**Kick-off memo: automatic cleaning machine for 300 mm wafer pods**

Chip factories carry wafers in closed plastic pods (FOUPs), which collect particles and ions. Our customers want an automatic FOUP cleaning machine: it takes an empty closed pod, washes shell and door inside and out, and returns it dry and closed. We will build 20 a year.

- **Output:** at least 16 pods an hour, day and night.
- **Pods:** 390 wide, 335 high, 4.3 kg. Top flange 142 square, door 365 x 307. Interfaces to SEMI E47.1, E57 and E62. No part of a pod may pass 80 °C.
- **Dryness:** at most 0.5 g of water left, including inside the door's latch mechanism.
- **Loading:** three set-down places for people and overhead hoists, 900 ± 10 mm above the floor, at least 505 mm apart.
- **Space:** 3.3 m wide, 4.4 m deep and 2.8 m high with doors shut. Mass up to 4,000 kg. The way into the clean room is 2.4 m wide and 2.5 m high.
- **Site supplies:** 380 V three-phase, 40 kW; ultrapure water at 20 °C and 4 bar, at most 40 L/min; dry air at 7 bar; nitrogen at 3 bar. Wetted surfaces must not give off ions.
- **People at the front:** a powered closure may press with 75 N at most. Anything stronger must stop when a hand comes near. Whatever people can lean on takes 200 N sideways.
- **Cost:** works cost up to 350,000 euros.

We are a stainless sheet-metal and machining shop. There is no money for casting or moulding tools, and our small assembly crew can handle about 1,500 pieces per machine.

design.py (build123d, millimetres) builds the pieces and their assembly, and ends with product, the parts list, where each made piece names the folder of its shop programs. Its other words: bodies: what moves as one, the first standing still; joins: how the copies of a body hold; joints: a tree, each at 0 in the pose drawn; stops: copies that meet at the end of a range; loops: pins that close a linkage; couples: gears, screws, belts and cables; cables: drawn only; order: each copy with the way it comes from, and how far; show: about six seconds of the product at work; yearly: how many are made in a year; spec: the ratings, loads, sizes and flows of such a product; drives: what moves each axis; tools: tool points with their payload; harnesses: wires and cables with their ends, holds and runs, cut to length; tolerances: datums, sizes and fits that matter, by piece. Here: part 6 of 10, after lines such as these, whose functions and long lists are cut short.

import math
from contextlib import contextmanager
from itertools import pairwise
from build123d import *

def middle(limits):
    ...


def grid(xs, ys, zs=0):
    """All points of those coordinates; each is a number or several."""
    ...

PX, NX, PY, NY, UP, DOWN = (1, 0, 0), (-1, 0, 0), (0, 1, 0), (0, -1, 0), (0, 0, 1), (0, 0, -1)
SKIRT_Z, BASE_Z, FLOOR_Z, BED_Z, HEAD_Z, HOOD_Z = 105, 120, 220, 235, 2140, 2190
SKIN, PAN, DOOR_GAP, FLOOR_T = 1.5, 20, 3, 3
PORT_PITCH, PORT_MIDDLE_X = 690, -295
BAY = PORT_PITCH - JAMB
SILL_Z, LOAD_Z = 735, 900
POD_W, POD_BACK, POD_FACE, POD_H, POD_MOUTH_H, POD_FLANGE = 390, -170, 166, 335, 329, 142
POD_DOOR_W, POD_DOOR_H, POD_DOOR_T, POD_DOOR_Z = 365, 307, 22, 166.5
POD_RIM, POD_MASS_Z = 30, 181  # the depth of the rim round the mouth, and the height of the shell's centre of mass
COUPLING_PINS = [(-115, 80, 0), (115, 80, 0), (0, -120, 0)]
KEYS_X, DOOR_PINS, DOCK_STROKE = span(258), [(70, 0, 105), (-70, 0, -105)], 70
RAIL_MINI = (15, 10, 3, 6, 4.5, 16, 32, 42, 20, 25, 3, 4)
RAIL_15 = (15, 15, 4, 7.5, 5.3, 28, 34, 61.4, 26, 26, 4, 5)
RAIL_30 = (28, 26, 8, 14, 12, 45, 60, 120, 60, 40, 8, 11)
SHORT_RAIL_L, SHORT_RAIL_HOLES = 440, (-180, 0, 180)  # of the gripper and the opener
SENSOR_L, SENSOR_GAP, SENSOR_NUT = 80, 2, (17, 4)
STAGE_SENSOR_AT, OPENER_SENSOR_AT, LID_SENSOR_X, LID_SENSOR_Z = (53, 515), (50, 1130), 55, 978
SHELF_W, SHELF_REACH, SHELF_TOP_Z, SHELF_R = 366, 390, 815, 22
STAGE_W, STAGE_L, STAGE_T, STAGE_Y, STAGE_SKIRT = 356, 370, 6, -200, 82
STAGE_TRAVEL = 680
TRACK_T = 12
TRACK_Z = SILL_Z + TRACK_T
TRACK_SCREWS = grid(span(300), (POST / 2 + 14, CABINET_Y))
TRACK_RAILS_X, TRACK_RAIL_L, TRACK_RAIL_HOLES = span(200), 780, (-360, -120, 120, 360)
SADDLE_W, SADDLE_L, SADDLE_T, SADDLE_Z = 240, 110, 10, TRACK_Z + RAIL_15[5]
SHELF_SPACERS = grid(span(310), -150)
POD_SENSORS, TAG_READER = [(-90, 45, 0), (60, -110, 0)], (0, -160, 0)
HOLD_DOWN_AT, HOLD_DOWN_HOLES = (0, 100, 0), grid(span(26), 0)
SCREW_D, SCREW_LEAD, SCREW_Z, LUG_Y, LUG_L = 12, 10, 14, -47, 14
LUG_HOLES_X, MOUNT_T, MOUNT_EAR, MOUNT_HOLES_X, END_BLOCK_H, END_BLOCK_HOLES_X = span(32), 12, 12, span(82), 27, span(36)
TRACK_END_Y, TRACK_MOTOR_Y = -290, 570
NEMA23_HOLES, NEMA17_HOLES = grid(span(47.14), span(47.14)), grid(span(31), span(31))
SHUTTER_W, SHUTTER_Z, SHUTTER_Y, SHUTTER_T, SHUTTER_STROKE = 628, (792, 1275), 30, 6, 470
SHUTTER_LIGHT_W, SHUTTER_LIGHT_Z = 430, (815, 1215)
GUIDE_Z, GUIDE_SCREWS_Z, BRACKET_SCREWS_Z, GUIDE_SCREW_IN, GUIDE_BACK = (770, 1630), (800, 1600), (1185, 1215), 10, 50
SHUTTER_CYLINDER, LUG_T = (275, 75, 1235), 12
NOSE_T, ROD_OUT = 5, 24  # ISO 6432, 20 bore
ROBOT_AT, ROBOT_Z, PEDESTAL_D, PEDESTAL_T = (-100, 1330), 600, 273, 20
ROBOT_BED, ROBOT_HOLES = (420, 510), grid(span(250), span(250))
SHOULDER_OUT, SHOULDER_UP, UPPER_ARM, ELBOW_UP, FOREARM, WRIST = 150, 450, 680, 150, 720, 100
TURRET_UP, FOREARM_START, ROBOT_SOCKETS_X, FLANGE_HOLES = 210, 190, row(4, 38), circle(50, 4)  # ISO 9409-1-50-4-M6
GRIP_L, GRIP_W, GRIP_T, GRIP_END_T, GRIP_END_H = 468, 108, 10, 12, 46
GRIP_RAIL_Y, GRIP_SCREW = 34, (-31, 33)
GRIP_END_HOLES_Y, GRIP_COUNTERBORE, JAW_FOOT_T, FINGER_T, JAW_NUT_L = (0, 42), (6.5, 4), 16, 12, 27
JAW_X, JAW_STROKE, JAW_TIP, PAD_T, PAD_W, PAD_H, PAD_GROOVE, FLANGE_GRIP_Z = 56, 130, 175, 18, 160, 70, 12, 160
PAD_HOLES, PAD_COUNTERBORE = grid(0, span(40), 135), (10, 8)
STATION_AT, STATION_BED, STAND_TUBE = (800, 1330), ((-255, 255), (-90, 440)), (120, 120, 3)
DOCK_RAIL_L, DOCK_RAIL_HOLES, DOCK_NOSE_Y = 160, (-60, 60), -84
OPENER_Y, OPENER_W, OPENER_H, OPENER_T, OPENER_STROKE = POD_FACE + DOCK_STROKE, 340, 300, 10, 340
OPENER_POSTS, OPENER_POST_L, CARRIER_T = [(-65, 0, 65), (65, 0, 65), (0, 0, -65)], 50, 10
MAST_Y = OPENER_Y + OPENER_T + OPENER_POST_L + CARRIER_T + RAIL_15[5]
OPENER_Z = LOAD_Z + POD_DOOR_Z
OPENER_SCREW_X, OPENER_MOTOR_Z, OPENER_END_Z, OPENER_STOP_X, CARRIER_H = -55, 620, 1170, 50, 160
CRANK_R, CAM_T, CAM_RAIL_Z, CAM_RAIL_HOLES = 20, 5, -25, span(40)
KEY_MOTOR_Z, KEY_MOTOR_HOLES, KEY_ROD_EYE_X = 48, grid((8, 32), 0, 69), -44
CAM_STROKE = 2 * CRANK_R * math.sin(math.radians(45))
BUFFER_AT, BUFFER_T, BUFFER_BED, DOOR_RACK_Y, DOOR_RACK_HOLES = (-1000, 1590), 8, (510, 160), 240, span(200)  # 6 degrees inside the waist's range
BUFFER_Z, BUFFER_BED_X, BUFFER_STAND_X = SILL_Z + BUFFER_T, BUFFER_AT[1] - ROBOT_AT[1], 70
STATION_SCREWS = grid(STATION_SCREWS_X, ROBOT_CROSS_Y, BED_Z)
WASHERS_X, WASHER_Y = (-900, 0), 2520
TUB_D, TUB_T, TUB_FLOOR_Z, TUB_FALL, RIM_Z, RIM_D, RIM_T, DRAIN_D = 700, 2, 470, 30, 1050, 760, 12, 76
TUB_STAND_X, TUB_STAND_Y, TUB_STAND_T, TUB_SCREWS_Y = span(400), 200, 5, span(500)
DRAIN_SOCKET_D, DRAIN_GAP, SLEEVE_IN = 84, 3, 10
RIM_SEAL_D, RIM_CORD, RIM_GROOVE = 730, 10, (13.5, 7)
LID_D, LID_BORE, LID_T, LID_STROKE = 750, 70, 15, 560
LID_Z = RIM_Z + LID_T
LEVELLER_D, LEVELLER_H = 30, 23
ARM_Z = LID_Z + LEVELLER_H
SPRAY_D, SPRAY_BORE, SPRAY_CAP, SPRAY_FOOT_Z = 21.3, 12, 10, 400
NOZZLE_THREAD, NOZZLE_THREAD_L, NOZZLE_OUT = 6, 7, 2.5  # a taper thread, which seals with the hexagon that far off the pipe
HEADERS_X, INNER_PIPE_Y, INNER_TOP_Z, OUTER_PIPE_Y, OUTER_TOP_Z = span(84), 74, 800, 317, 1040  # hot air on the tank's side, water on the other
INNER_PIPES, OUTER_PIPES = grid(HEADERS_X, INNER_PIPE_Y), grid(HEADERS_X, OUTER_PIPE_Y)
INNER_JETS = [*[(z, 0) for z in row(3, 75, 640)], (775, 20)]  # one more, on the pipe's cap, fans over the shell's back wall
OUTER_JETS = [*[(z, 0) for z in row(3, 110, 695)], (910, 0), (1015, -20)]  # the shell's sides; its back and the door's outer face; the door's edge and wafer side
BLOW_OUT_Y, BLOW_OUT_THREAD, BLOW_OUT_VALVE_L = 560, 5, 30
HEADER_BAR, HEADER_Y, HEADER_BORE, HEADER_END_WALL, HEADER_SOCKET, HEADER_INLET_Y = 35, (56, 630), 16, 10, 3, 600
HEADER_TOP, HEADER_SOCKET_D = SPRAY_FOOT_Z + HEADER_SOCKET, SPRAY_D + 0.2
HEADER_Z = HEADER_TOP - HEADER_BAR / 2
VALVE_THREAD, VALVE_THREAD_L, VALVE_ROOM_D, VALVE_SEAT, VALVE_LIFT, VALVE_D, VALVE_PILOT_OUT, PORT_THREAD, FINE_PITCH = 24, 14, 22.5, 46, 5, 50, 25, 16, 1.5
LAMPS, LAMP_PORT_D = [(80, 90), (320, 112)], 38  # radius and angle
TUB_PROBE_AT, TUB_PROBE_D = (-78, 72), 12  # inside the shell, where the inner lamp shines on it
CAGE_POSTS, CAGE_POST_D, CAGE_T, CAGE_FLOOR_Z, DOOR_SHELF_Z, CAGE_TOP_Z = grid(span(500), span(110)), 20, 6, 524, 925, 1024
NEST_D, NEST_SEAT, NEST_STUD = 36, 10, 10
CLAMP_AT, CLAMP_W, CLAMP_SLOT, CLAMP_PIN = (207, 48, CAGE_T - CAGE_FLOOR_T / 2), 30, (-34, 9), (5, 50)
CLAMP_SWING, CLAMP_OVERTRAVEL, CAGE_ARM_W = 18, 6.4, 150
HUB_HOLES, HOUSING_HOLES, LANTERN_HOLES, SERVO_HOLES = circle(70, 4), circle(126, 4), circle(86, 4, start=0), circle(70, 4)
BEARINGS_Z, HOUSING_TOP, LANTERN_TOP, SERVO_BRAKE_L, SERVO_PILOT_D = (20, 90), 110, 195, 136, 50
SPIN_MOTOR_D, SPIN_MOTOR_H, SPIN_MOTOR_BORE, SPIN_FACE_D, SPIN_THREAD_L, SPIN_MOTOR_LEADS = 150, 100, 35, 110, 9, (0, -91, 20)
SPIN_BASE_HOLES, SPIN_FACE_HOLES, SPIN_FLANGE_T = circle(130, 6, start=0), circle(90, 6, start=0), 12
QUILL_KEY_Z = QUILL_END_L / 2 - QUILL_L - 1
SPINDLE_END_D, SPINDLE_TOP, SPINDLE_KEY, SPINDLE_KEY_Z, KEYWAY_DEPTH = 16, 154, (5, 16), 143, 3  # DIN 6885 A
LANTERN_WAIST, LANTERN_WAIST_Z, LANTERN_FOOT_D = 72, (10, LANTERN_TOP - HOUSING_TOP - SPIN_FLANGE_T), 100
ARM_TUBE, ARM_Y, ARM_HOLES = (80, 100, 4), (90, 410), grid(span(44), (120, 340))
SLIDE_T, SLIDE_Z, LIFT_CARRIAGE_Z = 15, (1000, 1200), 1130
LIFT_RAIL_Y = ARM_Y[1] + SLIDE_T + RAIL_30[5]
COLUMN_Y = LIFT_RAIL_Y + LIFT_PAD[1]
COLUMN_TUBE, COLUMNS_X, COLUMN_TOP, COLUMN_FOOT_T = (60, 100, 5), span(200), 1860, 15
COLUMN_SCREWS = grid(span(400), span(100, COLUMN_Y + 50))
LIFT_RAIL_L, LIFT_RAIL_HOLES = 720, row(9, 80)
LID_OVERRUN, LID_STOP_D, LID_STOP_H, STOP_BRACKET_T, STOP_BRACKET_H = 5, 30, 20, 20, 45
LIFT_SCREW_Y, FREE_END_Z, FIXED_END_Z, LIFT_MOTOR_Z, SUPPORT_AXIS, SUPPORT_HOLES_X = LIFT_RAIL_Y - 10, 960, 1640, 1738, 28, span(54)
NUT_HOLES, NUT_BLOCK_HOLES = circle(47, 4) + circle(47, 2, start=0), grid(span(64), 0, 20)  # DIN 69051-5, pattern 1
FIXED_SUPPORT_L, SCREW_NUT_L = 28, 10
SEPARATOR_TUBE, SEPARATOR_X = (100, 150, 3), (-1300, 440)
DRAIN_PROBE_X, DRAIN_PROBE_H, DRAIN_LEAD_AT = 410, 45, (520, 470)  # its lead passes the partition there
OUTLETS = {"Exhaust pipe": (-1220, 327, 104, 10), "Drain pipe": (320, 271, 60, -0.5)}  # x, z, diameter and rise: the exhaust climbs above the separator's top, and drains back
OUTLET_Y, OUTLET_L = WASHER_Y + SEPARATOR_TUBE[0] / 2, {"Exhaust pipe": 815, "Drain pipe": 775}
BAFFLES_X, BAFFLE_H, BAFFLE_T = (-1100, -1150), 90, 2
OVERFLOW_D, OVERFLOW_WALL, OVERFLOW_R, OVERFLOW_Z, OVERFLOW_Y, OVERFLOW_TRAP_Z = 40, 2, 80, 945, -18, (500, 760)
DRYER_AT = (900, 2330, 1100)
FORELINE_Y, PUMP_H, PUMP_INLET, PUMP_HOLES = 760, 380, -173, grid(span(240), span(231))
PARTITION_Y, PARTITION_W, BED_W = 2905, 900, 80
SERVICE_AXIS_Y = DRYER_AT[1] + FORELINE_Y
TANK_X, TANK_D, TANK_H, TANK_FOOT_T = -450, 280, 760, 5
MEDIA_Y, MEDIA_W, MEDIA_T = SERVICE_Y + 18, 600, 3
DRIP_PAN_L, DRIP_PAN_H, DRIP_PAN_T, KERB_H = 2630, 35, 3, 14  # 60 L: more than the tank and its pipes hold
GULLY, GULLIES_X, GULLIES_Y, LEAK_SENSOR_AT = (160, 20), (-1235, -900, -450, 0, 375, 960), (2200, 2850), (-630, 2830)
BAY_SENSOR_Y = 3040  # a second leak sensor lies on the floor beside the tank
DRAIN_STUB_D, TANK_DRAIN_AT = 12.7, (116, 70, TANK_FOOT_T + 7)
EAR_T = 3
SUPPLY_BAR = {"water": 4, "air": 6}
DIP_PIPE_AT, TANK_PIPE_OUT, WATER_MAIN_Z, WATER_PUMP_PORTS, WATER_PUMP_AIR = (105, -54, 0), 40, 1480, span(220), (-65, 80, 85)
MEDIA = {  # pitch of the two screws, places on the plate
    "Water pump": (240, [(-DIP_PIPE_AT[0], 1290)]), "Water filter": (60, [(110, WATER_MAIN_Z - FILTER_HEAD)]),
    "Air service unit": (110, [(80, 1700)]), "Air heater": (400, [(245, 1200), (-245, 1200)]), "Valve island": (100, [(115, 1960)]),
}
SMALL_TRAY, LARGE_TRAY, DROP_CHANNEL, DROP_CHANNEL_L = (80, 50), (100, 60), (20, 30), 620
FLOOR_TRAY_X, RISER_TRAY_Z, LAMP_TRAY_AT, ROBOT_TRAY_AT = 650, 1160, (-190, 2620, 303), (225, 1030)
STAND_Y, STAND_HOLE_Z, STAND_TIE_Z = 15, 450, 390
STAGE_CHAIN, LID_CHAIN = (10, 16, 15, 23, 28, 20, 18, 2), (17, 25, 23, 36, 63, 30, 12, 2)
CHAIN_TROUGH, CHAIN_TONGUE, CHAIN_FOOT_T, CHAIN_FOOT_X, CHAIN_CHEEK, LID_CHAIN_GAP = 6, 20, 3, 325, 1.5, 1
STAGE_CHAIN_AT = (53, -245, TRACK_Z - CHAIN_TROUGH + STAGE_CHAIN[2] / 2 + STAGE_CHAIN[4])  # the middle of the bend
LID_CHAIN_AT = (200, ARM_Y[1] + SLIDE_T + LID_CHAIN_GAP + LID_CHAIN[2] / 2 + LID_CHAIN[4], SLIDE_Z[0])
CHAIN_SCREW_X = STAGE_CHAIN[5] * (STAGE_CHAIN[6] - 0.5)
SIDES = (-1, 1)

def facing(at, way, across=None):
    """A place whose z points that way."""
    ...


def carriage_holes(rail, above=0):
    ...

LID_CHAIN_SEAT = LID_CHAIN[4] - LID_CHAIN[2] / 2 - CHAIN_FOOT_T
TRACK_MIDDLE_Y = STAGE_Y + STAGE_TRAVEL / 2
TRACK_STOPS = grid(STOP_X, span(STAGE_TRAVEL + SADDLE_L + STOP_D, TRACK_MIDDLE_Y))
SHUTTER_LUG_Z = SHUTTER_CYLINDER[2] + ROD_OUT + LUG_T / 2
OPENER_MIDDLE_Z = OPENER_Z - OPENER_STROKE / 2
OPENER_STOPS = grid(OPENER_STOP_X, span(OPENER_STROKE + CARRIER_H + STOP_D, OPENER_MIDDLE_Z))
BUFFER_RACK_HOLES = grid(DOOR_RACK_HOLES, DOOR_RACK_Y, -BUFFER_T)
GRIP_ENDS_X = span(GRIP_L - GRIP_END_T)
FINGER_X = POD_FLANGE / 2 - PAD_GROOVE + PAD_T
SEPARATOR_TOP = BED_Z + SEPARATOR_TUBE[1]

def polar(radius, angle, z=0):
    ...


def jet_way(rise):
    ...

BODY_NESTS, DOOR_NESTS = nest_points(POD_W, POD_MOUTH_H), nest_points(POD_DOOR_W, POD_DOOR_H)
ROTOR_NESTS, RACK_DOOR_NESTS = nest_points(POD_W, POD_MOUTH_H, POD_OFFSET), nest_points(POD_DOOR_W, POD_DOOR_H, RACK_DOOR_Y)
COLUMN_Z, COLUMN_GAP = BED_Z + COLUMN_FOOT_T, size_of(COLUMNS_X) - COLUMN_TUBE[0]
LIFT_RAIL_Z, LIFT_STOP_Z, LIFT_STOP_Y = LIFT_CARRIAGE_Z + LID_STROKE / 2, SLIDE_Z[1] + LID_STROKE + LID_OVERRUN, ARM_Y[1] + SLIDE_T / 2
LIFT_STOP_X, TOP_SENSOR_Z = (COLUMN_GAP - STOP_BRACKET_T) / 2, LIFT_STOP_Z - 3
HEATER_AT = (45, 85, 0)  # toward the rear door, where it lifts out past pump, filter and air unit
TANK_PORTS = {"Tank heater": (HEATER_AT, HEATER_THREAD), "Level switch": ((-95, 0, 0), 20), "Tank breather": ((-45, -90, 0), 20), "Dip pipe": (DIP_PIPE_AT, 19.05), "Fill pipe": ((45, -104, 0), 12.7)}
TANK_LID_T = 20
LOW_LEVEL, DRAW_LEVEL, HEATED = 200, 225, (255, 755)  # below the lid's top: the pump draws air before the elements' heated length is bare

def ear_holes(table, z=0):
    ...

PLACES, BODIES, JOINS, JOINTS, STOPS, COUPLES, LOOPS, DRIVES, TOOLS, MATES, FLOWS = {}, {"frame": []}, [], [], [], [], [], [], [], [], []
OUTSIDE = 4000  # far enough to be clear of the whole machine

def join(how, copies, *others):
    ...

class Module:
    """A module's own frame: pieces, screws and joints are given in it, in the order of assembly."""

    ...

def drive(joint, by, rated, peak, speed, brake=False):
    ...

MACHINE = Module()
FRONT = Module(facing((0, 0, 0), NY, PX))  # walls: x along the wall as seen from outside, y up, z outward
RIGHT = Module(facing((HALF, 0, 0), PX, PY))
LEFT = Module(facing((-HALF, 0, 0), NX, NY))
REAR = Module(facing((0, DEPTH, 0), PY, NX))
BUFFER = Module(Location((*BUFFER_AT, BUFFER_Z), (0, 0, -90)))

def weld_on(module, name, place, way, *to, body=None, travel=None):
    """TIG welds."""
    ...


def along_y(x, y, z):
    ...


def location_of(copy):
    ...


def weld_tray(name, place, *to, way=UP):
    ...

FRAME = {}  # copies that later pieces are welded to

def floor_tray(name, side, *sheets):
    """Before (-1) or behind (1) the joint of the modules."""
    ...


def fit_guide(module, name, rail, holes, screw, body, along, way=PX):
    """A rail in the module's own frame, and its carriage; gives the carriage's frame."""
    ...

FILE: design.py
def fit_screw_drive(base, joint, kind, motor_y, end_y, lug_y, sense):
    """base: on the plate's face, the screw along y and its motor toward +y; gives the motor and its screw."""
    spindle, flange = f"{joint} screw", facing((0, motor_y, SCREW_Z), NY, (-sense, 0, 0))
    with base.group(f"{joint} drive", UP):
        base.put("Stepper mount", (0, motor_y, 0))
        motor, screw, nut = base.unit(flange, PY, (f"{kind} motor", None), (f"{kind} screw", spindle), (f"{kind} nut", joint, Pos(0, 0, motor_y - lug_y - LUG_L / 2)), travel=OUTSIDE)
        base.sub(flange).screws("Cap screw M4x14", [(x, y, -5) for x, y, _ in NEMA23_HOLES], DOWN)
        base.put("Nut lug", (0, lug_y, 0), NY, joint, OUTSIDE)
        outer, inner = base.unit(facing((0, end_y + 3, SCREW_Z), NY), NY, ("End bearing outer ring", None), ("End bearing inner ring", spindle))
        join("press", inner, screw)
        join("press", outer, base.put("Screw end block", Location((0, end_y, 0), (0, 0, 180)), NY))
    base.screws("Cap screw M5x20", grid(MOUNT_HOLES_X, motor_y - MOUNT_T / 2, MOUNT_EAR), UP, then=(0, 0, 40))
    base.screws("Cap screw M5x20", grid(END_BLOCK_HOLES_X, end_y - 3, MOUNT_EAR), UP)
    base.joint(spindle, "hinge", "frame", (0, motor_y, SCREW_Z), PY)
    COUPLES.append({"follows": spindle, "drive": joint, "ratio": -sense * 360 / SCREW_LEAD, "between": [screw, nut], "unit": True})
    return motor, screw


def fit_stage(at, body, chain=None):
    """at: on the floor under the pod's axis; gives the saddle."""
    top, hold = at.sub(Pos(0, 0, LOAD_Z)), f"{body} hold down"
    with at.group(f"{body} top", UP):
        saddle = at.put("Saddle", (0, 0, SADDLE_Z), UP, body)
        riser = weld_on(at, "Stage riser", (0, 0, SADDLE_Z + SADDLE_T), UP, saddle, body=body)
        if chain:
            weld_on(chain, "Stage chain bracket", (0, 0, 0), NY, riser, body=body)
        plate = weld_on(top, "Stage plate", (0, 0, 0), UP, riser, body=body)
        weld_on(top, "Stage band", (0, 0, 0), UP, plate, body=body)
        top.put("Coupling pin", COUPLING_PINS, UP, body)
        top.put("Pod sensor", POD_SENSORS, UP, body)
        top.put("Tag reader", TAG_READER, UP, body)
        vane = top.unit(Pos(0, HOLD_DOWN_AT[1], -STAGE_T), DOWN, ("Hold down actuator", body), ("Hold down", hold))
        top.screws("Countersunk screw M4x12", [(x, HOLD_DOWN_AT[1], 0) for x, _, _ in HOLD_DOWN_HOLES], UP, body)
    at.screws("Cap screw M4x14", [(x + p[0], p[1], SADDLE_Z + SADDLE_T) for x in TRACK_RAILS_X for p in carriage_holes(RAIL_15)], UP, body)
    at.screws("Cap screw M4x20", grid(LUG_HOLES_X, LUG_Y, SADDLE_Z + SADDLE_T), UP, body)
    top.joint(hold, "hinge", body, HOLD_DOWN_AT, UP, (0, 90))
    drive(hold, vane, 0.3, 0.35, 180)
    TOOLS.append({"on": plate, "at": top.point((0, 0, POD_DOOR_Z)), "payload_kg": 5})
    MATES.append([plate, "load port", top.point((0, 0, 0)), list(UP)])
    return saddle


def build_shutter(number, x):
    at, body = MACHINE.sub(Pos(x, 0, 0)), f"shutter {number}"
    cylinder_x, cylinder_y, cylinder_z = SHUTTER_CYLINDER
    screw_x = PORT_PITCH / 2 - GUIDE_SCREW_IN
    with at.group(body, [(0, 150, 0), (0, 0, OUTSIDE)]):
        frame = at.put("Shutter frame", (0, SHUTTER_Y, SHUTTER_Z[0]), UP, body)
        weld_on(at, "Shutter lug", (cylinder_x, cylinder_y, SHUTTER_LUG_Z), PY, frame, body=body)
        join("glue", at.put("Shutter pane", (0, SHUTTER_Y + SHUTTER_T / 2, middle(SHUTTER_LIGHT_Z)), PY, body), frame)  # acrylic foam tape
        join("glue", at.put("Shutter edge", (0, SHUTTER_Y, SHUTTER_Z[0]), DOWN, body), frame)
        at.put("Shutter guide", [Location((side * BAY / 2, 0, middle(GUIDE_Z)), (0, 90 - 90 * side, 0)) for side in SIDES])
    at.screws("Cap screw M5x20", grid((-screw_x, screw_x), GUIDE_BACK, GUIDE_SCREWS_Z), PY)
    with at.group(f"{body} cylinder", [(0, 0, -40), (0, 100, 0), (0, 0, OUTSIDE)]):
        at.put("Cylinder bracket", SHUTTER_CYLINDER)
        cylinder = at.unit(along_y(*SHUTTER_CYLINDER), DOWN, ("Shutter cylinder", None), ("Shutter rod", body))
        at.put("Nose nut M22", (cylinder_x, cylinder_y, cylinder_z + NOSE_T))
    at.screws("Cap screw M5x20", grid(screw_x, GUIDE_BACK + NOSE_T, BRACKET_SCREWS_Z), PY, then=(0, 60, 0))
    at.joint(body, "slide", "frame", (0, SHUTTER_Y, middle(SHUTTER_Z)), UP, (0, SHUTTER_STROKE), [cylinder[::-1]])
    drive(body, cylinder, 158, 188, 300, True)


def build_port(number, x):
    at, body = MACHINE.sub(Pos(x, 0, 0)), f"stage {number}"
    track = at.sub(Pos(0, 0, TRACK_Z))
    with at.group(f"port {number}", [(0, 0, 160), (0, -OUTSIDE, 0)]):
        track.put("Track plate")
        for rail_x in TRACK_RAILS_X:
            fit_guide(track.sub(along_y(rail_x, TRACK_MIDDLE_Y, 0)), "Track rail", RAIL_15, TRACK_RAIL_HOLES, "Cap screw M4x20", body, -STAGE_TRAVEL / 2)
        motor = fit_screw_drive(track, body, "Stage", TRACK_MOTOR_Y, TRACK_END_Y, STAGE_Y + LUG_Y, 1)
        stops = track.put("End stop", TRACK_STOPS)
        at.put("Proximity sensor", (*STAGE_SENSOR_AT, SADDLE_Z - SENSOR_GAP))
        chain = at.sub(along_y(*STAGE_CHAIN_AT))
        saddle = fit_stage(at.sub(Pos(0, STAGE_Y, 0)), body, chain)
        chain.put("Stage chain", way=[(0, 0, CHAIN_TROUGH), (-OUTSIDE, 0, 0)])
        chain.screws("Countersunk screw M4x12", [(CHAIN_SCREW_X, 0, -STAGE_CHAIN[4] - STAGE_CHAIN[0] / 2)], UP)
        with at.group(f"shelf {number}", NY):
            top = at.put("Shelf top", (0, 0, SHELF_TOP_Z))
            weld_on(at, "Shelf band", (0, 0, SHELF_TOP_Z), NY, top)
            weld_on(track, "Shelf spacer", SHELF_SPACERS, DOWN, top)
        track.screws("Cap screw M5x20", [(px, py, -TRACK_T) for px, py, _ in SHELF_SPACERS], DOWN)
    track.screws("Cap screw M6x20", TRACK_SCREWS, UP, then=(0, 40, 0))
    at.joint(body, "slide", "frame", (0, STAGE_Y, SADDLE_Z), PY, (0, STAGE_TRAVEL), [(saddle, stop) for stop in stops], after={f"shutter {number}": SHUTTER_STROKE})
    drive(body, motor, 280, 1000, 200)


def build_door_station():
    at = MACHINE.sub(Location((*STATION_AT, 0), (0, 0, -90)))
    table, mast = at.sub(Pos(0, 0, TRACK_Z)), at.sub(facing((0, MAST_Y, 0), NY, PX), travel=120)
    head = at.sub(Pos(0, OPENER_Y, OPENER_Z), "opener")
    with at.group("door station", [(0, 0, 600), (0, -OUTSIDE, 0)]):
        bed = at.put("Station bed", (0, 0, FLOOR_Z))
        stand = weld_on(at, "Station stand", (0, STAND_Y, BED_Z), UP, bed)
        weld_on(table, "Dock block", (0, DOCK_NOSE_Y, 0), UP, weld_on(table, "Station table", (0, 0, 0), UP, stand))
        weld_on(mast, "Opener mast", (0, BED_Z, 0), PY, bed)
        for x in TRACK_RAILS_X:
            fit_guide(table.sub(Location((x, DOCK_STROKE / 2, 0), (0, 0, -90))), "Dock rail", RAIL_15, DOCK_RAIL_HOLES, "Cap screw M4x20", "dock", DOCK_STROKE / 2)
        table.put("Dock lug", (0, LUG_Y, 0), UP, "dock")
        cylinder = table.unit(facing((0, DOCK_NOSE_Y, SCREW_Z), PY, PX), NY, ("Dock cylinder", None), ("Dock rod", "dock"))
        carriage = fit_guide(mast.sub(along_y(0, OPENER_MIDDLE_Z, 0)), "Short rail", RAIL_15, SHORT_RAIL_HOLES, "Cap screw M4x14", "opener", OPENER_STROKE / 2)
        motor = fit_screw_drive(mast.sub(Location((OPENER_SCREW_X, 0, 0), (0, 0, 180))), "opener", "Opener", -OPENER_MOTOR_Z, -OPENER_END_Z, -OPENER_Z, -1)
        stops = mast.put("End stop", OPENER_STOPS)
        mast.put("Proximity sensor", (*OPENER_SENSOR_AT, RAIL_15[5] - SENSOR_GAP))
        carrier = mast.put("Opener carrier", (0, OPENER_Z, RAIL_15[5]), UP, "opener")
        carriage.screws("Cap screw M4x14", carriage_holes(RAIL_15, CARRIER_T), UP, "opener")
        mast.screws("Cap screw M4x20", grid([OPENER_SCREW_X + x for x in LUG_HOLES_X], OPENER_Z, RAIL_15[5] + CARRIER_T), UP, "opener")
        with head.group("opener head", NY):
            plate = head.put("Opener plate")
            head.put("Door pin", [facing(p, NY) for p in DOOR_PINS], NY)
            for k, x in enumerate(KEYS_X):
                key, body = head.sub(facing((x, 0, 0), NY, PX)), f"latch key {k + 1}"
                join("press", key.put("Key bush", (0, 0, -OPENER_T), DOWN), plate)
                join("press", key.put("Latch key", body=body), key.put("Key crank", (0, 0, -OPENER_T - 0.1), DOWN, body))
                key.joint(body, "hinge", "opener", (0, 0, -OPENER_T / 2), DOWN)
                LOOPS.append({"between": ["key cam", body], "type": "slot", "at": key.point((-CAM_STROKE / 2, CAM_STROKE / 2, -28)), "axis": key.way(UP), "along": list(UP)})
            slide = fit_guide(head.sub(facing((0, OPENER_T, CAM_RAIL_Z), PY, PX)), "Cam rail", RAIL_MINI, CAM_RAIL_HOLES, "Cap screw M3x12", "key cam", -CAM_STROKE / 2)
            pusher = head.unit(Pos(0, OPENER_T, KEY_MOTOR_Z), PY, ("Key motor", "opener"), ("Key rod", "key cam"))
            head.screws("Cap screw M3x8", [(x, OPENER_T + 3, z) for x, _, z in KEY_MOTOR_HOLES], PY)
            head.put("Cam plate", (-CAM_STROKE / 2, OPENER_T + RAIL_MINI[5], 0), PY, "key cam")
            slide.screws("Cap screw M3x8", carriage_holes(RAIL_MINI, CAM_T), UP, "key cam")
            head.screws("Cap screw M3x8", [(KEY_ROD_EYE_X, OPENER_T + RAIL_MINI[5] + CAM_T, KEY_MOTOR_Z)], PY, "key cam")
            head.put("Opener post", [facing((x, OPENER_T, z), PY) for x, _, z in OPENER_POSTS], PY)
        head.screws("Countersunk screw M5x70", OPENER_POSTS, NY)
        fit_stage(at, "dock")
    MACHINE.screws("Cap screw M10x25", STATION_SCREWS, UP)
    at.joint("dock", "slide", "frame", (0, 0, SADDLE_Z), PY, (0, DOCK_STROKE), [cylinder[::-1]])
    at.joint("opener", "slide", "frame", (0, MAST_Y, OPENER_Z), UP, (-OPENER_STROKE, 0), [(carrier, stop) for stop in stops])
    head.joint("key cam", "slide", "opener", (0, OPENER_T, CAM_RAIL_Z), PX, (0, round(CAM_STROKE, 2)), [pusher[::-1]])
    drive("dock", cylinder, 158, 188, 100)
    drive("opener", motor, 280, 1000, 200, True)
    drive("key cam", pusher, 100, 140, 30)
    TOOLS.append({"on": plate, "at": head.point((0, -POD_DOOR_T / 2, 0)), "payload_kg": 1.5})
    MATES.append([plate, "port door", head.point((0, 0, 0)), head.way(NY)])


def weld_stands():
    """The robot's and the buffer's, while the cell is still bare."""
    at = MACHINE.sub(Pos(*ROBOT_AT, ROBOT_Z))
    with at.group("pedestal", [(0, 0, 30), (-OUTSIDE, 0, 0)]):
        bed = at.put("Robot bed", (0, 0, FLOOR_Z - ROBOT_Z))
        weld_on(at, "Pedestal top", (0, 0, 0), UP, weld_on(at, "Pedestal tube", (0, 0, BED_Z - ROBOT_Z), UP, bed))
    join("weld", bed, *FRAME["robot crosses"])
    with BUFFER.group("buffer", [(0, 0, 30), (0, -OUTSIDE, 0)]):
        bed = BUFFER.put("Buffer bed", (BUFFER_BED_X, 0, FLOOR_Z - BUFFER_Z))
        weld_on(BUFFER, "Buffer table", (0, 0, 0), UP, weld_on(BUFFER, "Station stand", (BUFFER_STAND_X, 0, BED_Z - BUFFER_Z), UP, bed))
    join("weld", bed, *FRAME["robot crosses"])


def build_buffer():
    from_left = [(0, 0, 40), (0, -OUTSIDE, 0)]
    BUFFER.put("Door rack", (0, DOOR_RACK_Y, 0), from_left)
    BUFFER.screws("Cap screw M6x20", BUFFER_RACK_HOLES, DOWN)
    BUFFER.put("Coupling pin", COUPLING_PINS, from_left)


def build_robot():
    at = MACHINE.sub(Pos(*ROBOT_AT, ROBOT_Z))
    heading = Rot(0, 0, -90)  # it waits facing the ports
    shoulder, elbow = (SHOULDER_OUT, 0, SHOULDER_UP), (SHOULDER_OUT, 0, SHOULDER_UP + UPPER_ARM)
    roll, wrist = (SHOULDER_OUT + FOREARM_START, 0, elbow[2] + ELBOW_UP), (SHOULDER_OUT + FOREARM, 0, elbow[2] + ELBOW_UP)
    flange = facing((wrist[0], 0, wrist[2] - WRIST), DOWN, PY)
    axes = [("Robot turret", "robot waist", Pos(0, 0, TURRET_UP), UP, (-80, 260), 500, 200), ("Robot upper arm", "robot shoulder", Pos(*shoulder), PY, (-80, 120), 900, 200),
            ("Robot elbow", "robot elbow", Pos(*elbow), PY, (-150, 75), 400, 220), ("Robot forearm", "robot forearm", facing(roll, PX, DOWN), PX, (-190, 190), 45, 400),
            ("Robot wrist", "robot wrist", Pos(*wrist), PY, (-215, 35), 45, 400), ("Robot flange", "robot flange", flange, DOWN, (-360, 360), 20, 600)]
    links = at.unit(Pos(), [(0, 0, BUFFER_Z + 10 - ROBOT_Z), (0, 550, 0), (-OUTSIDE, 0, 0)], ("Robot base", None, Rot(0, 0, 90)), *[(name, body, heading * place) for name, body, place, *_ in axes])
    at.screws_round("Cap screw M12x40", [(x, y, 25) for x, y, _ in ROBOT_HOLES], UP)
    for k, (_, body, place, axis, limits, torque, speed) in enumerate(axes):
        at.sub(heading).joint(body, "hinge", axes[k - 1][1] if k else "frame", tuple(place.position), axis, limits)
        drive(body, links[k:k + 2], torque, 2 * torque, speed, True)
    return at.sub(heading * flange, "robot flange")


def build_gripper(at):
    with at.group("gripper", [(0, 0, 40), (-OUTSIDE, 0, 0)]):
        plate = at.put("Gripper plate")
        rail = at.sub(Pos(0, GRIP_RAIL_Y, GRIP_T))
        fit_guide(rail, "Short rail", RAIL_15, SHORT_RAIL_HOLES, "Cap screw M4x20", "right jaw", JAW_X)
        rail.put("Carriage 15", (-JAW_X, 0, 0), NX, "left jaw")
        nuts, pads, ends, motor = {}, {}, {}, at.sub(facing((GRIP_L / 2, *GRIP_SCREW), NX, PY))
        for side, name, nut, end in ((1, "Right jaw", "Jaw nut", "Gripper motor block"), (-1, "Left jaw", "Left hand jaw nut", "Gripper bearing block")):
            body = name.lower()
            at.put(name, (side * JAW_X, 0, 0), UP if side > 0 else NX, body)
            rail.sub(Pos(side * JAW_X, 0, 0)).screws("Cap screw M4x20", carriage_holes(RAIL_15, JAW_FOOT_T), UP, body)
            nuts[side] = at.put(nut, facing((side * (FINGER_X + FINGER_T), *GRIP_SCREW), (side, 0, 0)), (side, 0, 0), body)
            pad = at.sub(Location((side * FINGER_X, 0, 0), (0, 0, 90 - 90 * side)), body)
            pads[side] = pad.put("Jaw pad")
            pad.put("Cap screw M5x20", [facing((PAD_COUNTERBORE[1] - PAD_T, y, z), NX) for _, y, z in PAD_HOLES], [(-PAD_T - FINGER_T, 0, 0), (0, 0, PAD_H)])
            ends[side] = at.put(end, (side * GRIP_ENDS_X[1], 0, 0), (side, 0, 0))
            at.screws("Cap screw M5x20", grid(side * GRIP_ENDS_X[1], GRIP_END_HOLES_Y), DOWN)
            if side > 0:  # the screw is turned in through this nut; the other nut is then run on from its free end
                stepper = motor.unit(Pos(), DOWN, ("Gripper motor", "robot flange"), ("Gripper screw", "gripper screw"))
                motor.screws("Cap screw M3x12", [(x, y, GRIP_END_T - GRIP_COUNTERBORE[1]) for x, y, _ in NEMA17_HOLES], UP, then=(0, 0, GRIP_END_T))
        join("press", at.put("Gripper bush", facing((-GRIP_L / 2, *GRIP_SCREW), PX), NX), ends[-1])
    at.screws("Countersunk screw M6x20", [(x, y, GRIP_T) for x, y, _ in FLANGE_HOLES], UP, then=(0, 0, JAW_TIP))
    pod = at.put("Pod body", Location((0, 0, FLANGE_GRIP_Z + POD_H), (180, 0, 0)), [(0, 0, 25), (-OUTSIDE, 0, 0)])
    for side, body in ((1, "right jaw"), (-1, "left jaw")):
        at.aside(BODIES[body], (side * 2 * PAD_GROOVE, 0, 0))  # the jaws open for the pod
        at.joint(body, "slide", "robot flange", (side * JAW_X, GRIP_RAIL_Y, GRIP_T), (side, 0, 0), (0, JAW_STROKE), [(pads[side], pod), (nuts[side], ends[side])])
    motor.joint("gripper screw", "hinge", "robot flange", (0, 0, 0), UP)
    COUPLES.append({"follows": "gripper screw", "drive": "right jaw", "ratio": 180, "between": [stepper[1], nuts[1]], "unit": True})
    COUPLES.append({"follows": "left jaw", "drive": "gripper screw", "ratio": 1 / 180, "between": [nuts[-1], stepper[1]], "unit": True})
    drive("right jaw", stepper, 150, 250, 30)
    TOOLS.append({"on": plate, "at": at.point((0, 0, FLANGE_GRIP_Z + POD_H - POD_DOOR_Z)), "payload_kg": 5})


def toward_tank(washer_x):
    return 1 if washer_x < TANK_X else -1

def build_lift(number, x, side):
    """The column behind the partition, with the arm that carries the lid and its chain on that side; gives the slide and its upper stop."""
    at, body, spindle = MACHINE.sub(Pos(x, WASHER_Y, 0)), f"lid {number}", f"lid {number} screw"
    axis, column_y = at.sub(Pos(0, LIFT_SCREW_Y, 0)), COLUMN_Y + COLUMN_TUBE[1] / 2
    supports = {"Free support": FREE_END_Z, "Fixed support": FIXED_END_Z + FIXED_SUPPORT_L / 2}
    chain_x, chain_y, chain_z = LID_CHAIN_AT
    with at.group(f"lift {number}", [(0, 0, 20), (0, OUTSIDE, 0)]):
        foot = at.put("Column foot", (0, column_y, BED_Z))
        columns = weld_on(at, "Lift column", grid(COLUMNS_X, column_y, COLUMN_Z), UP, foot)
        weld_on(axis, "Column tie", grid(0, SUPPORT_AXIS, list(supports.values())), PY, *columns)
        motor_plate = weld_on(axis, "Lift motor plate", (0, 0, LIFT_MOTOR_Z), UP, *columns)
        weld_on(axis, "Stop bracket", (-side * LIFT_STOP_X, 0, LIFT_MOTOR_Z), UP, motor_plate, columns[side < 0])
        weld_on(at, "Column tie", Location((side * chain_x, chain_y + LID_CHAIN_SEAT, chain_z + CHAIN_FOOT_X), (0, 0, 180)), (side, 0, 0), columns[side > 0])
        seats = [at.sub(facing((rail_x, LIFT_RAIL_Y, LIFT_RAIL_Z), NY, UP)) for rail_x in COLUMNS_X]
        for seat, column in zip(seats, columns):
            weld_on(seat, "Lift rail pad", (0, 0, 0), UP, column)
        carriages = [fit_guide(seat, "Lift rail", RAIL_30, LIFT_RAIL_HOLES, "Cap screw M8x25", body, -LID_STROKE / 2, [(-200, 0, 0), (0, 0, OUTSIDE)]) for seat in seats]
        with axis.group(f"lift screw {number}", NY):
            screw, nut = axis.unit(Pos(), UP, ("Lift screw", spindle, Pos(0, 0, FREE_END_Z)), ("Lift nut", body, Pos(0, 0, SLIDE_Z[0])))
            axis.put("Nut block", (0, 0, SLIDE_Z[0]), UP, body)
            axis.screws("Cap screw M6x20", [(px, py, SLIDE_Z[0] - 10) for px, py, _ in NUT_HOLES], DOWN, body)
            for (name, z), way in zip(supports.items(), (DOWN, UP)):
                join("press", axis.unit(Location((0, 0, z), (0, 0, 180)), way, (name, None), (f"{name} ring", spindle))[1], screw)
            axis.put("Screw lock nut", (0, 0, FIXED_END_Z + FIXED_SUPPORT_L), UP, spindle)
            coupling = axis.put("Lift coupling", (0, 0, FIXED_END_Z + 42), UP, spindle)
        axis.screws("Cap screw M6x50", grid(SUPPORT_HOLES_X, -10, list(supports.values())), NY)
        at.put("Proximity sensor", facing((-side * LID_SENSOR_X, ARM_Y[1] + SLIDE_T + SENSOR_GAP, LID_SENSOR_Z), NY), NY)
        motor = axis.unit(facing((0, 0, LIFT_MOTOR_Z), DOWN, NX), UP, ("Lift motor", None), ("Lift motor shaft", spindle))
        axis.screws_round("Cap screw M5x20", [(px, py, LIFT_MOTOR_Z + 7.5) for px, py, _ in SERVO_HOLES], UP)
        join("clamp", coupling, screw, motor[1])
        at.put("Proximity sensor", facing((-side * LIFT_STOP_X, ARM_Y[1] + SLIDE_T + SENSOR_GAP, TOP_SENSOR_Z), NY), NY)
        stop = at.put("Lid stop", facing((-side * LIFT_STOP_X, LIFT_STOP_Y, LIFT_STOP_Z + LID_STOP_H), DOWN), [(0, 0, -25), (0, -OUTSIDE, 0)])
        chain = at.sub(facing((side * chain_x, chain_y, chain_z), NY, UP))
        with at.group(f"lid arm {number}", NY):
            slide = at.put("Lift slide", Location((0, ARM_Y[1] + SLIDE_T * (side < 0), SLIDE_Z[0]), (0, 0, 90 - 90 * side)), UP, body)
            weld_on(at, "Lid arm", (0, 0, ARM_Z + ARM_TUBE[1] / 2), NY, slide, body=body)
            weld_on(chain, "Lid chain bracket", (0, 0, 0), DOWN, slide, body=body)
        for carriage in carriages:
            carriage.screws("Cap screw M8x25", carriage_holes(RAIL_30, SLIDE_T), UP, body)
        at.screws("Cap screw M8x25", [(px, ARM_Y[1], SLIDE_Z[0] + pz) for px, _, pz in NUT_BLOCK_HOLES], NY, body)
        chain.put("Lid chain", way=[(-LID_CHAIN[5], 0, 0), (0, -side * OUTSIDE, 0)])
        chain.screws("Cap screw M6x20", grid(CHAIN_FOOT_X, SUPPORT_HOLES_X, -LID_CHAIN_SEAT - CHAIN_FOOT_T), DOWN)
    at.screws("Cap screw M10x25", [(px, py, COLUMN_Z) for px, py, _ in COLUMN_SCREWS], UP)
    axis.joint(spindle, "hinge", "frame", (0, 0, FIXED_END_Z), UP)
    COUPLES.append({"follows": spindle, "drive": body, "ratio": -72, "between": [screw, nut], "unit": True})
    drive(body, motor, 1430, 4300, 200, True)
    return slide, stop


def fit_nests(deck, plate, points):
    nests = deck.put("Nest", [Location((x, y, CAGE_T), (0, 0, 90 * k)) for k, (x, y, _) in enumerate(points)], travel=20)
    join("press", nests, plate)
    return nests


def fit_clamps(deck, plate, pod):
    """Without a pod under the hook, the tail stops under the plate."""
    for k, turn in enumerate((0, 180), 1):
        pivot, body = deck.sub(Rot(0, 0, turn) * Pos(*CLAMP_AT)), f"{deck.body} clamp {k}"
        clamp = pivot.put("Pod clamp", Rot(0, CLAMP_SWING, 0), [(-18, 0, 0), (0, 0, -100)], body)
        join("press", pivot.put("Clamp pin", facing((0, CAGE_ARM_W / 2 - CLAMP_AT[1], 0), NY), PY), plate)
        pivot.joint(body, "hinge", deck.body, (0, 0, 0), NY, (0, CLAMP_SWING + CLAMP_OVERTRAVEL * (not pod)), [(clamp, plate), (clamp, pod or plate)], holds_by="load")


def fit_nozzles(name, pipe, jets, cap_z=None):
    at = Module(location_of(pipe) * Pos(0, 0, -SPRAY_FOOT_Z))
    for rise in dict.fromkeys(rise for _, rise in jets):
        way = Vector(jet_way(rise))
        places = [facing(way * (SPRAY_D / 2 + NOZZLE_OUT) + (0, 0, z), way, jet_way(rise + 90)) for z, slant in jets if slant == rise]
        at.put(name, places, [tuple(way * 25), (0, 0, OUTSIDE)])
    if cap_z:
        at.put(name, (0, 0, cap_z + NOZZLE_OUT))


def build_washer(number, x, upper_stop):
    at, body, rotor = MACHINE.sub(Pos(x, WASHER_Y, 0)), f"lid {number}", f"rotor {number}"
    head, media = at.sub(Pos(0, 0, LID_Z), body), ("water", "air")[::toward_tank(x)]
    with at.group(f"washer {number}", NY):
        cone = at.put("Tub floor", (0, 0, TUB_FLOOR_Z))
        downpipe = weld_on(at, "Downpipe", (0, 0, SEPARATOR_TOP + DRAIN_GAP), DOWN, cone)
        weld_on(at, "Lamp socket", [polar(r, a, SPRAY_FOOT_Z) for r, a in LAMPS], UP, cone)
        weld_on(at, "Tub probe", (*TUB_PROBE_AT, SPRAY_FOOT_Z), DOWN, cone)
        inner, outer = (weld_on(at, name, [facing((px, py, SPRAY_FOOT_Z), UP, (aim * px, aim * py, 0)) for px, py, _ in pipes], UP, cone)
                        for name, pipes, aim in (("Inner spray pipe", INNER_PIPES, 1), ("Outer spray pipe", OUTER_PIPES, -1)))
        headers = [weld_on(at, "Spray header", (px, 0, HEADER_Z), DOWN, *pipes) for px, *pipes in zip(HEADERS_X, inner, outer)]
        stands = weld_on(at, "Tub stand", [Location((0, side * TUB_STAND_Y, BED_Z), (0, 0, 90 - 90 * side)) for side in SIDES], DOWN, cone)
        join("weld", headers, stands[1])
        rim = weld_on(at, "Tub rim", (0, 0, RIM_Z), UP, weld_on(at, "Tub shell", (0, 0, TUB_FLOOR_Z), UP, cone))
        at.put("Drain seal", (0, 0, SEPARATOR_TOP), DOWN)
        join("press", at.put("Downpipe valve", (0, 0, TUB_FLOOR_Z - TUB_FALL - 4)), downpipe)
        for medium, *pipes in zip(media, inner, outer):
            fit_nozzles(f"{medium.title()} nozzle", pipes[0], INNER_JETS, INNER_TOP_Z)
            fit_nozzles(f"{medium.title()} nozzle", pipes[1], OUTER_JETS)
        at.put("Infrared lamp", [polar(r, a, SPRAY_FOOT_Z) for r, a in LAMPS])
        join("press", at.put("Lid seal", (0, 0, RIM_Z - RIM_GROOVE[1] + RIM_CORD / 2)), rim)  # stretched 2% over the groove's inner wall
        with head.group(body, UP):
            lid = head.put("Lid")
            housing = head.put("Spindle housing", along_y(0, 0, 0))
            head.screws("Cap screw M6x20", [(px, py, 12) for px, py, _ in HOUSING_HOLES], UP)
            join("press", head.put("Spindle seal", (0, 0, 11)), housing)
            shaft = head.put("Spindle", way=DOWN, body=rotor)
            for z in BEARINGS_Z:
                outer, inner = head.unit(Pos(0, 0, z), UP, ("Bearing outer ring", body), ("Bearing inner ring", rotor))
                join("press", outer, housing)
                join("press", inner, shaft)
                head.put("Bearing spacer" if z == BEARINGS_Z[0] else "Lock nut", (0, 0, z + 16), UP, rotor)
            head.put("Spindle key", facing((0, SPINDLE_END_D / 2 - KEYWAY_DEPTH, SPINDLE_KEY_Z), PY, UP), PY, rotor)
            coupling = head.put("Rotor coupling", (0, 0, 134), UP, rotor)
            head.put("Lantern", (0, 0, HOUSING_TOP))
            head.screws("Cap screw M5x20", [(px, py, HOUSING_TOP + LANTERN_WAIST_Z[0]) for px, py, _ in LANTERN_HOLES], UP, then=(0, 0, LANTERN_TOP - HOUSING_TOP))
            motor = head.unit(Location((0, 0, LANTERN_TOP), (0, 0, 180)), UP, ("Rotor motor", body), ("Rotor motor shaft", rotor))
            head.screws_round("Cap screw M6x20", [(px, py, LANTERN_TOP - SPIN_FLANGE_T) for px, py, _ in SPIN_BASE_HOLES], DOWN)
            face = head.sub(Pos(0, 0, LANTERN_TOP + SPIN_MOTOR_H), rotor)
            with face.group(f"quill {number}", UP):
                quill = face.put("Drive quill")
                face.put("Spindle key", facing((0, SPINDLE_END_D / 2 - KEYWAY_DEPTH, QUILL_KEY_Z), PY, UP), PY)
            face.screws("Cap screw M6x20", [(px, py, SPIN_FLANGE_T) for px, py, _ in SPIN_FACE_HOLES], UP)
            join("clamp", coupling, shaft, quill)
            with at.group(rotor, DOWN):
                lower, upper = at.sub(Pos(0, 0, CAGE_FLOOR_Z), rotor), at.sub(Pos(0, 0, DOOR_SHELF_Z), rotor)
                deck = lower.put("Rotor floor")
                posts = weld_on(lower, "Rotor post", CAGE_POSTS, UP, deck)
                shelf = weld_on(upper, "Rotor shelf", (0, 0, 0), UP, *posts)
                weld_on(at, "Rotor spider", (0, 0, CAGE_TOP_Z), UP, *posts, body=rotor)
                body_nests, door_nests = fit_nests(lower, deck, ROTOR_NESTS), fit_nests(upper, shelf, DOOR_NESTS)
                fit_clamps(lower, deck, "Pod body-1" if number == 1 else None)
                if number == 1:
                    way = [(0, 0, 16), (0, -OUTSIDE, 0)]
                    join("rests", lower.put("Pod body", facing((0, POD_MASS_Z, CAGE_T + NEST_SEAT + POD_FACE), NY, NX), way), *body_nests)
                    join("rests", upper.put("Pod door", facing((0, 0, CAGE_T + NEST_SEAT + POD_DOOR_T), DOWN, PX), way), *door_nests)  # wafer side up
            at.screws("Cap screw M6x20", [(px, py, CAGE_TOP_Z) for px, py, _ in HUB_HOLES], DOWN, rotor)
    at.screws("Cap screw M8x12", grid(TUB_STAND_X, TUB_SCREWS_Y, BED_Z + TUB_STAND_T), UP, then=(0, 0, LARGE_TRAY[1]))
    at.put("Blow-out valve", (HEADERS_X[media.index("water")], BLOW_OUT_Y, HEADER_TOP), [(0, 0, 20), (0, 100, 0)])
    for medium, px, header in zip(media, HEADERS_X, headers):
        seat, name = at.sub(facing((px, HEADER_Y[1], HEADER_Z), PY, NX)), f"{medium} valve {number}"
        valve = seat.unit(Pos(), UP, ("Header valve", None), ("Valve poppet", name))
        seat.joint(name, "slide", "frame", (0, 0, 0), UP, (0, VALVE_LIFT), [(valve[1], header), valve[::-1]])
        drive(name, valve, 450, 500, 50)
        FLOWS.append({"of": medium, "bar": SUPPLY_BAR[medium], "in": at.point((px, HEADER_INLET_Y, HEADER_TOP - 3)), "out": at.point((px, OUTER_PIPE_Y, TUB_FLOOR_Z)), "open": {name: VALVE_LIFT}, "shut": {name: 0}})
    for side in SIDES:
        head.put("Levelling element", [p for p in ARM_HOLES if side * p[0] > 0], (side, 0, 0), travel=100)
    head.screws("Cap screw M8x35", [(px, py, LEVELLER_H + ARM_TUBE[2]) for px, py, _ in ARM_HOLES], UP, then=(0, 0, ARM_TUBE[1]))
    at.joint(body, "slide", "frame", (0, LIFT_RAIL_Y, LIFT_CARRIAGE_Z), UP, (0, LID_STROKE + LID_OVERRUN), [(lid, rim), upper_stop])
    head.joint(rotor, "hinge", body, (0, 0, middle(BEARINGS_Z)), UP)
    drive(rotor, motor, 10, 18, 3000)  # the drive's current limit keeps the peak within the coupling's rating
    TOOLS.append({"on": deck, "at": at.point((0, 0, middle((CAGE_FLOOR_Z, DOOR_SHELF_Z)))), "payload_kg": 5})


def build_wash_section():
    plate = MACHINE.sub(facing((TANK_X, MEDIA_Y + MEDIA_T, 0), PY, NX))
    weld_on(plate, "Media plate", (0, BED_Z, 0), DOWN, FRAME["rear ceiling"][1], *FRAME["washer beds"][1:3])
    for name, x, beds in zip(("Left partition", "Middle partition", "Right partition"), (*WASHERS_X, DRYER_AT[0]), (FRAME["washer beds"][:2], FRAME["washer beds"][2:], FRAME["dryer beds"])):
        wall = weld_on(MACHINE, name, (x, PARTITION_Y, BED_Z), NY, FRAME["rear ceiling"][1], *beds)
    weld_tray("Long wide tray", facing((FLOOR_TRAY_X, PARTITION_Y + SKIN, RISER_TRAY_Z), PY, UP), wall, way=PY)
    floor_tray("Short wide tray", 1, FRAME["chamber floor"])
    stops = [build_lift(k + 1, x, SIDES[k]) for k, x in enumerate(WASHERS_X)]
    for k, x in enumerate(WASHERS_X):
        build_washer(k + 1, x, stops[k])
    at = MACHINE.sub(Pos(0, WASHER_Y, BED_Z + SEPARATOR_TUBE[1] / 2))
    with at.group("separator", NX):
        duct = at.put("Separator")
        for x, turn in zip(BAFFLES_X, (180, 0)):
            weld_on(at, "Separator baffle", Location((x, 0, 0), (turn, 0, 0)), NX, duct)
        for side, x in zip(SIDES, SEPARATOR_X):
            weld_on(at, "Separator end", (x + 1.5 * side, 0, 0), (side, 0, 0), duct)
        weld_tray("Long wide tray", LAMP_TRAY_AT, duct, way=NX)
    sleeves = [f"Drain seal-{k + 1}" for k in range(len(WASHERS_X))]
    at.aside(sleeves, (0, 0, SLEEVE_IN + DRAIN_GAP))
    join("press", sleeves, duct)
    join("weld", duct, *FRAME["washer beds"])
    for name, (x, z, _, rise) in OUTLETS.items():
        out, _, up = jet_way(rise)
        FRAME[name] = weld_on(MACHINE, name, facing((x, OUTLET_Y, z), (0, out, up), (0, up, -out)), (0, out, up), duct)
    tank = MACHINE.sub(Pos(TANK_X, SERVICE_AXIS_Y, BED_Z))
    top = tank.sub(Pos(0, 0, TANK_FOOT_T + TANK_H + TANK_LID_T))
    with tank.group("tank", UP):
        bottom = tank.put("Tank bottom")
        shell = weld_on(tank, "Tank shell", (0, 0, TANK_FOOT_T), UP, bottom)
        weld_on(tank, "Drain coupling", facing(TANK_DRAIN_AT, PX), PX, shell)
        lid = weld_on(top, "Tank lid", (0, 0, 0), UP, shell)
        for name, ((x, y, _), _) in TANK_PORTS.items():
            if name.endswith("pipe"):
                weld_on(top, name, facing((x, y, TANK_PIPE_OUT), DOWN), UP, lid)
        for name in ("Level switch", "Tank breather"):
            top.put(name, TANK_PORTS[name][0])
    tank.screws("Cap screw M8x12", [(x, y, TANK_FOOT_T) for x, y, _ in PUMP_HOLES], UP)
    weld_on(MACHINE, "Overflow pipe", (TANK_X, WASHER_Y + OVERFLOW_Y, SEPARATOR_TOP), NY, duct, shell)
    MACHINE.put("Resistivity probe", (DRAIN_PROBE_X, WASHER_Y, SEPARATOR_TOP))
    join("glue", MACHINE.put("Leak sensor", (*LEAK_SENSOR_AT, FLOOR_Z - DRIP_PAN_H + DRIP_PAN_T), [(0, 0, 260), (110, 0, 0), (0, -OUTSIDE, 0)]), FRAME["drip pan"])  # by its adhesive base
    join("glue", MACHINE.put("Leak sensor", (LEAK_SENSOR_AT[0], BAY_SENSOR_Y, FLOOR_Z + FLOOR_T), [(0, 0, 60), (0, OUTSIDE, 0)]), FRAME["chamber floor"])
    for name, (_, places) in MEDIA.items():
        plate.put(name, [(x, z, 0) for x, z in places], travel=100)
    plate.screws("Button screw M5x8", ear_holes(MEDIA, EAR_T), UP)
    top.put("Tank heater", HEATER_AT, [(0, 0, HEATED[1] + 10), (70, 0, 0), (0, OUTSIDE, 0)])  # last, as it is changed in service


def clamp_flanges(at, *flanges):
    """at: in the middle of the centring ring, z along the pipe."""
    halves = [at.put("Clamp half KF40", Rot(0, 0, turn), way, travel=50) for turn, way in ((0, PY), (180, NY))]
    join("clamp", halves, *flanges)
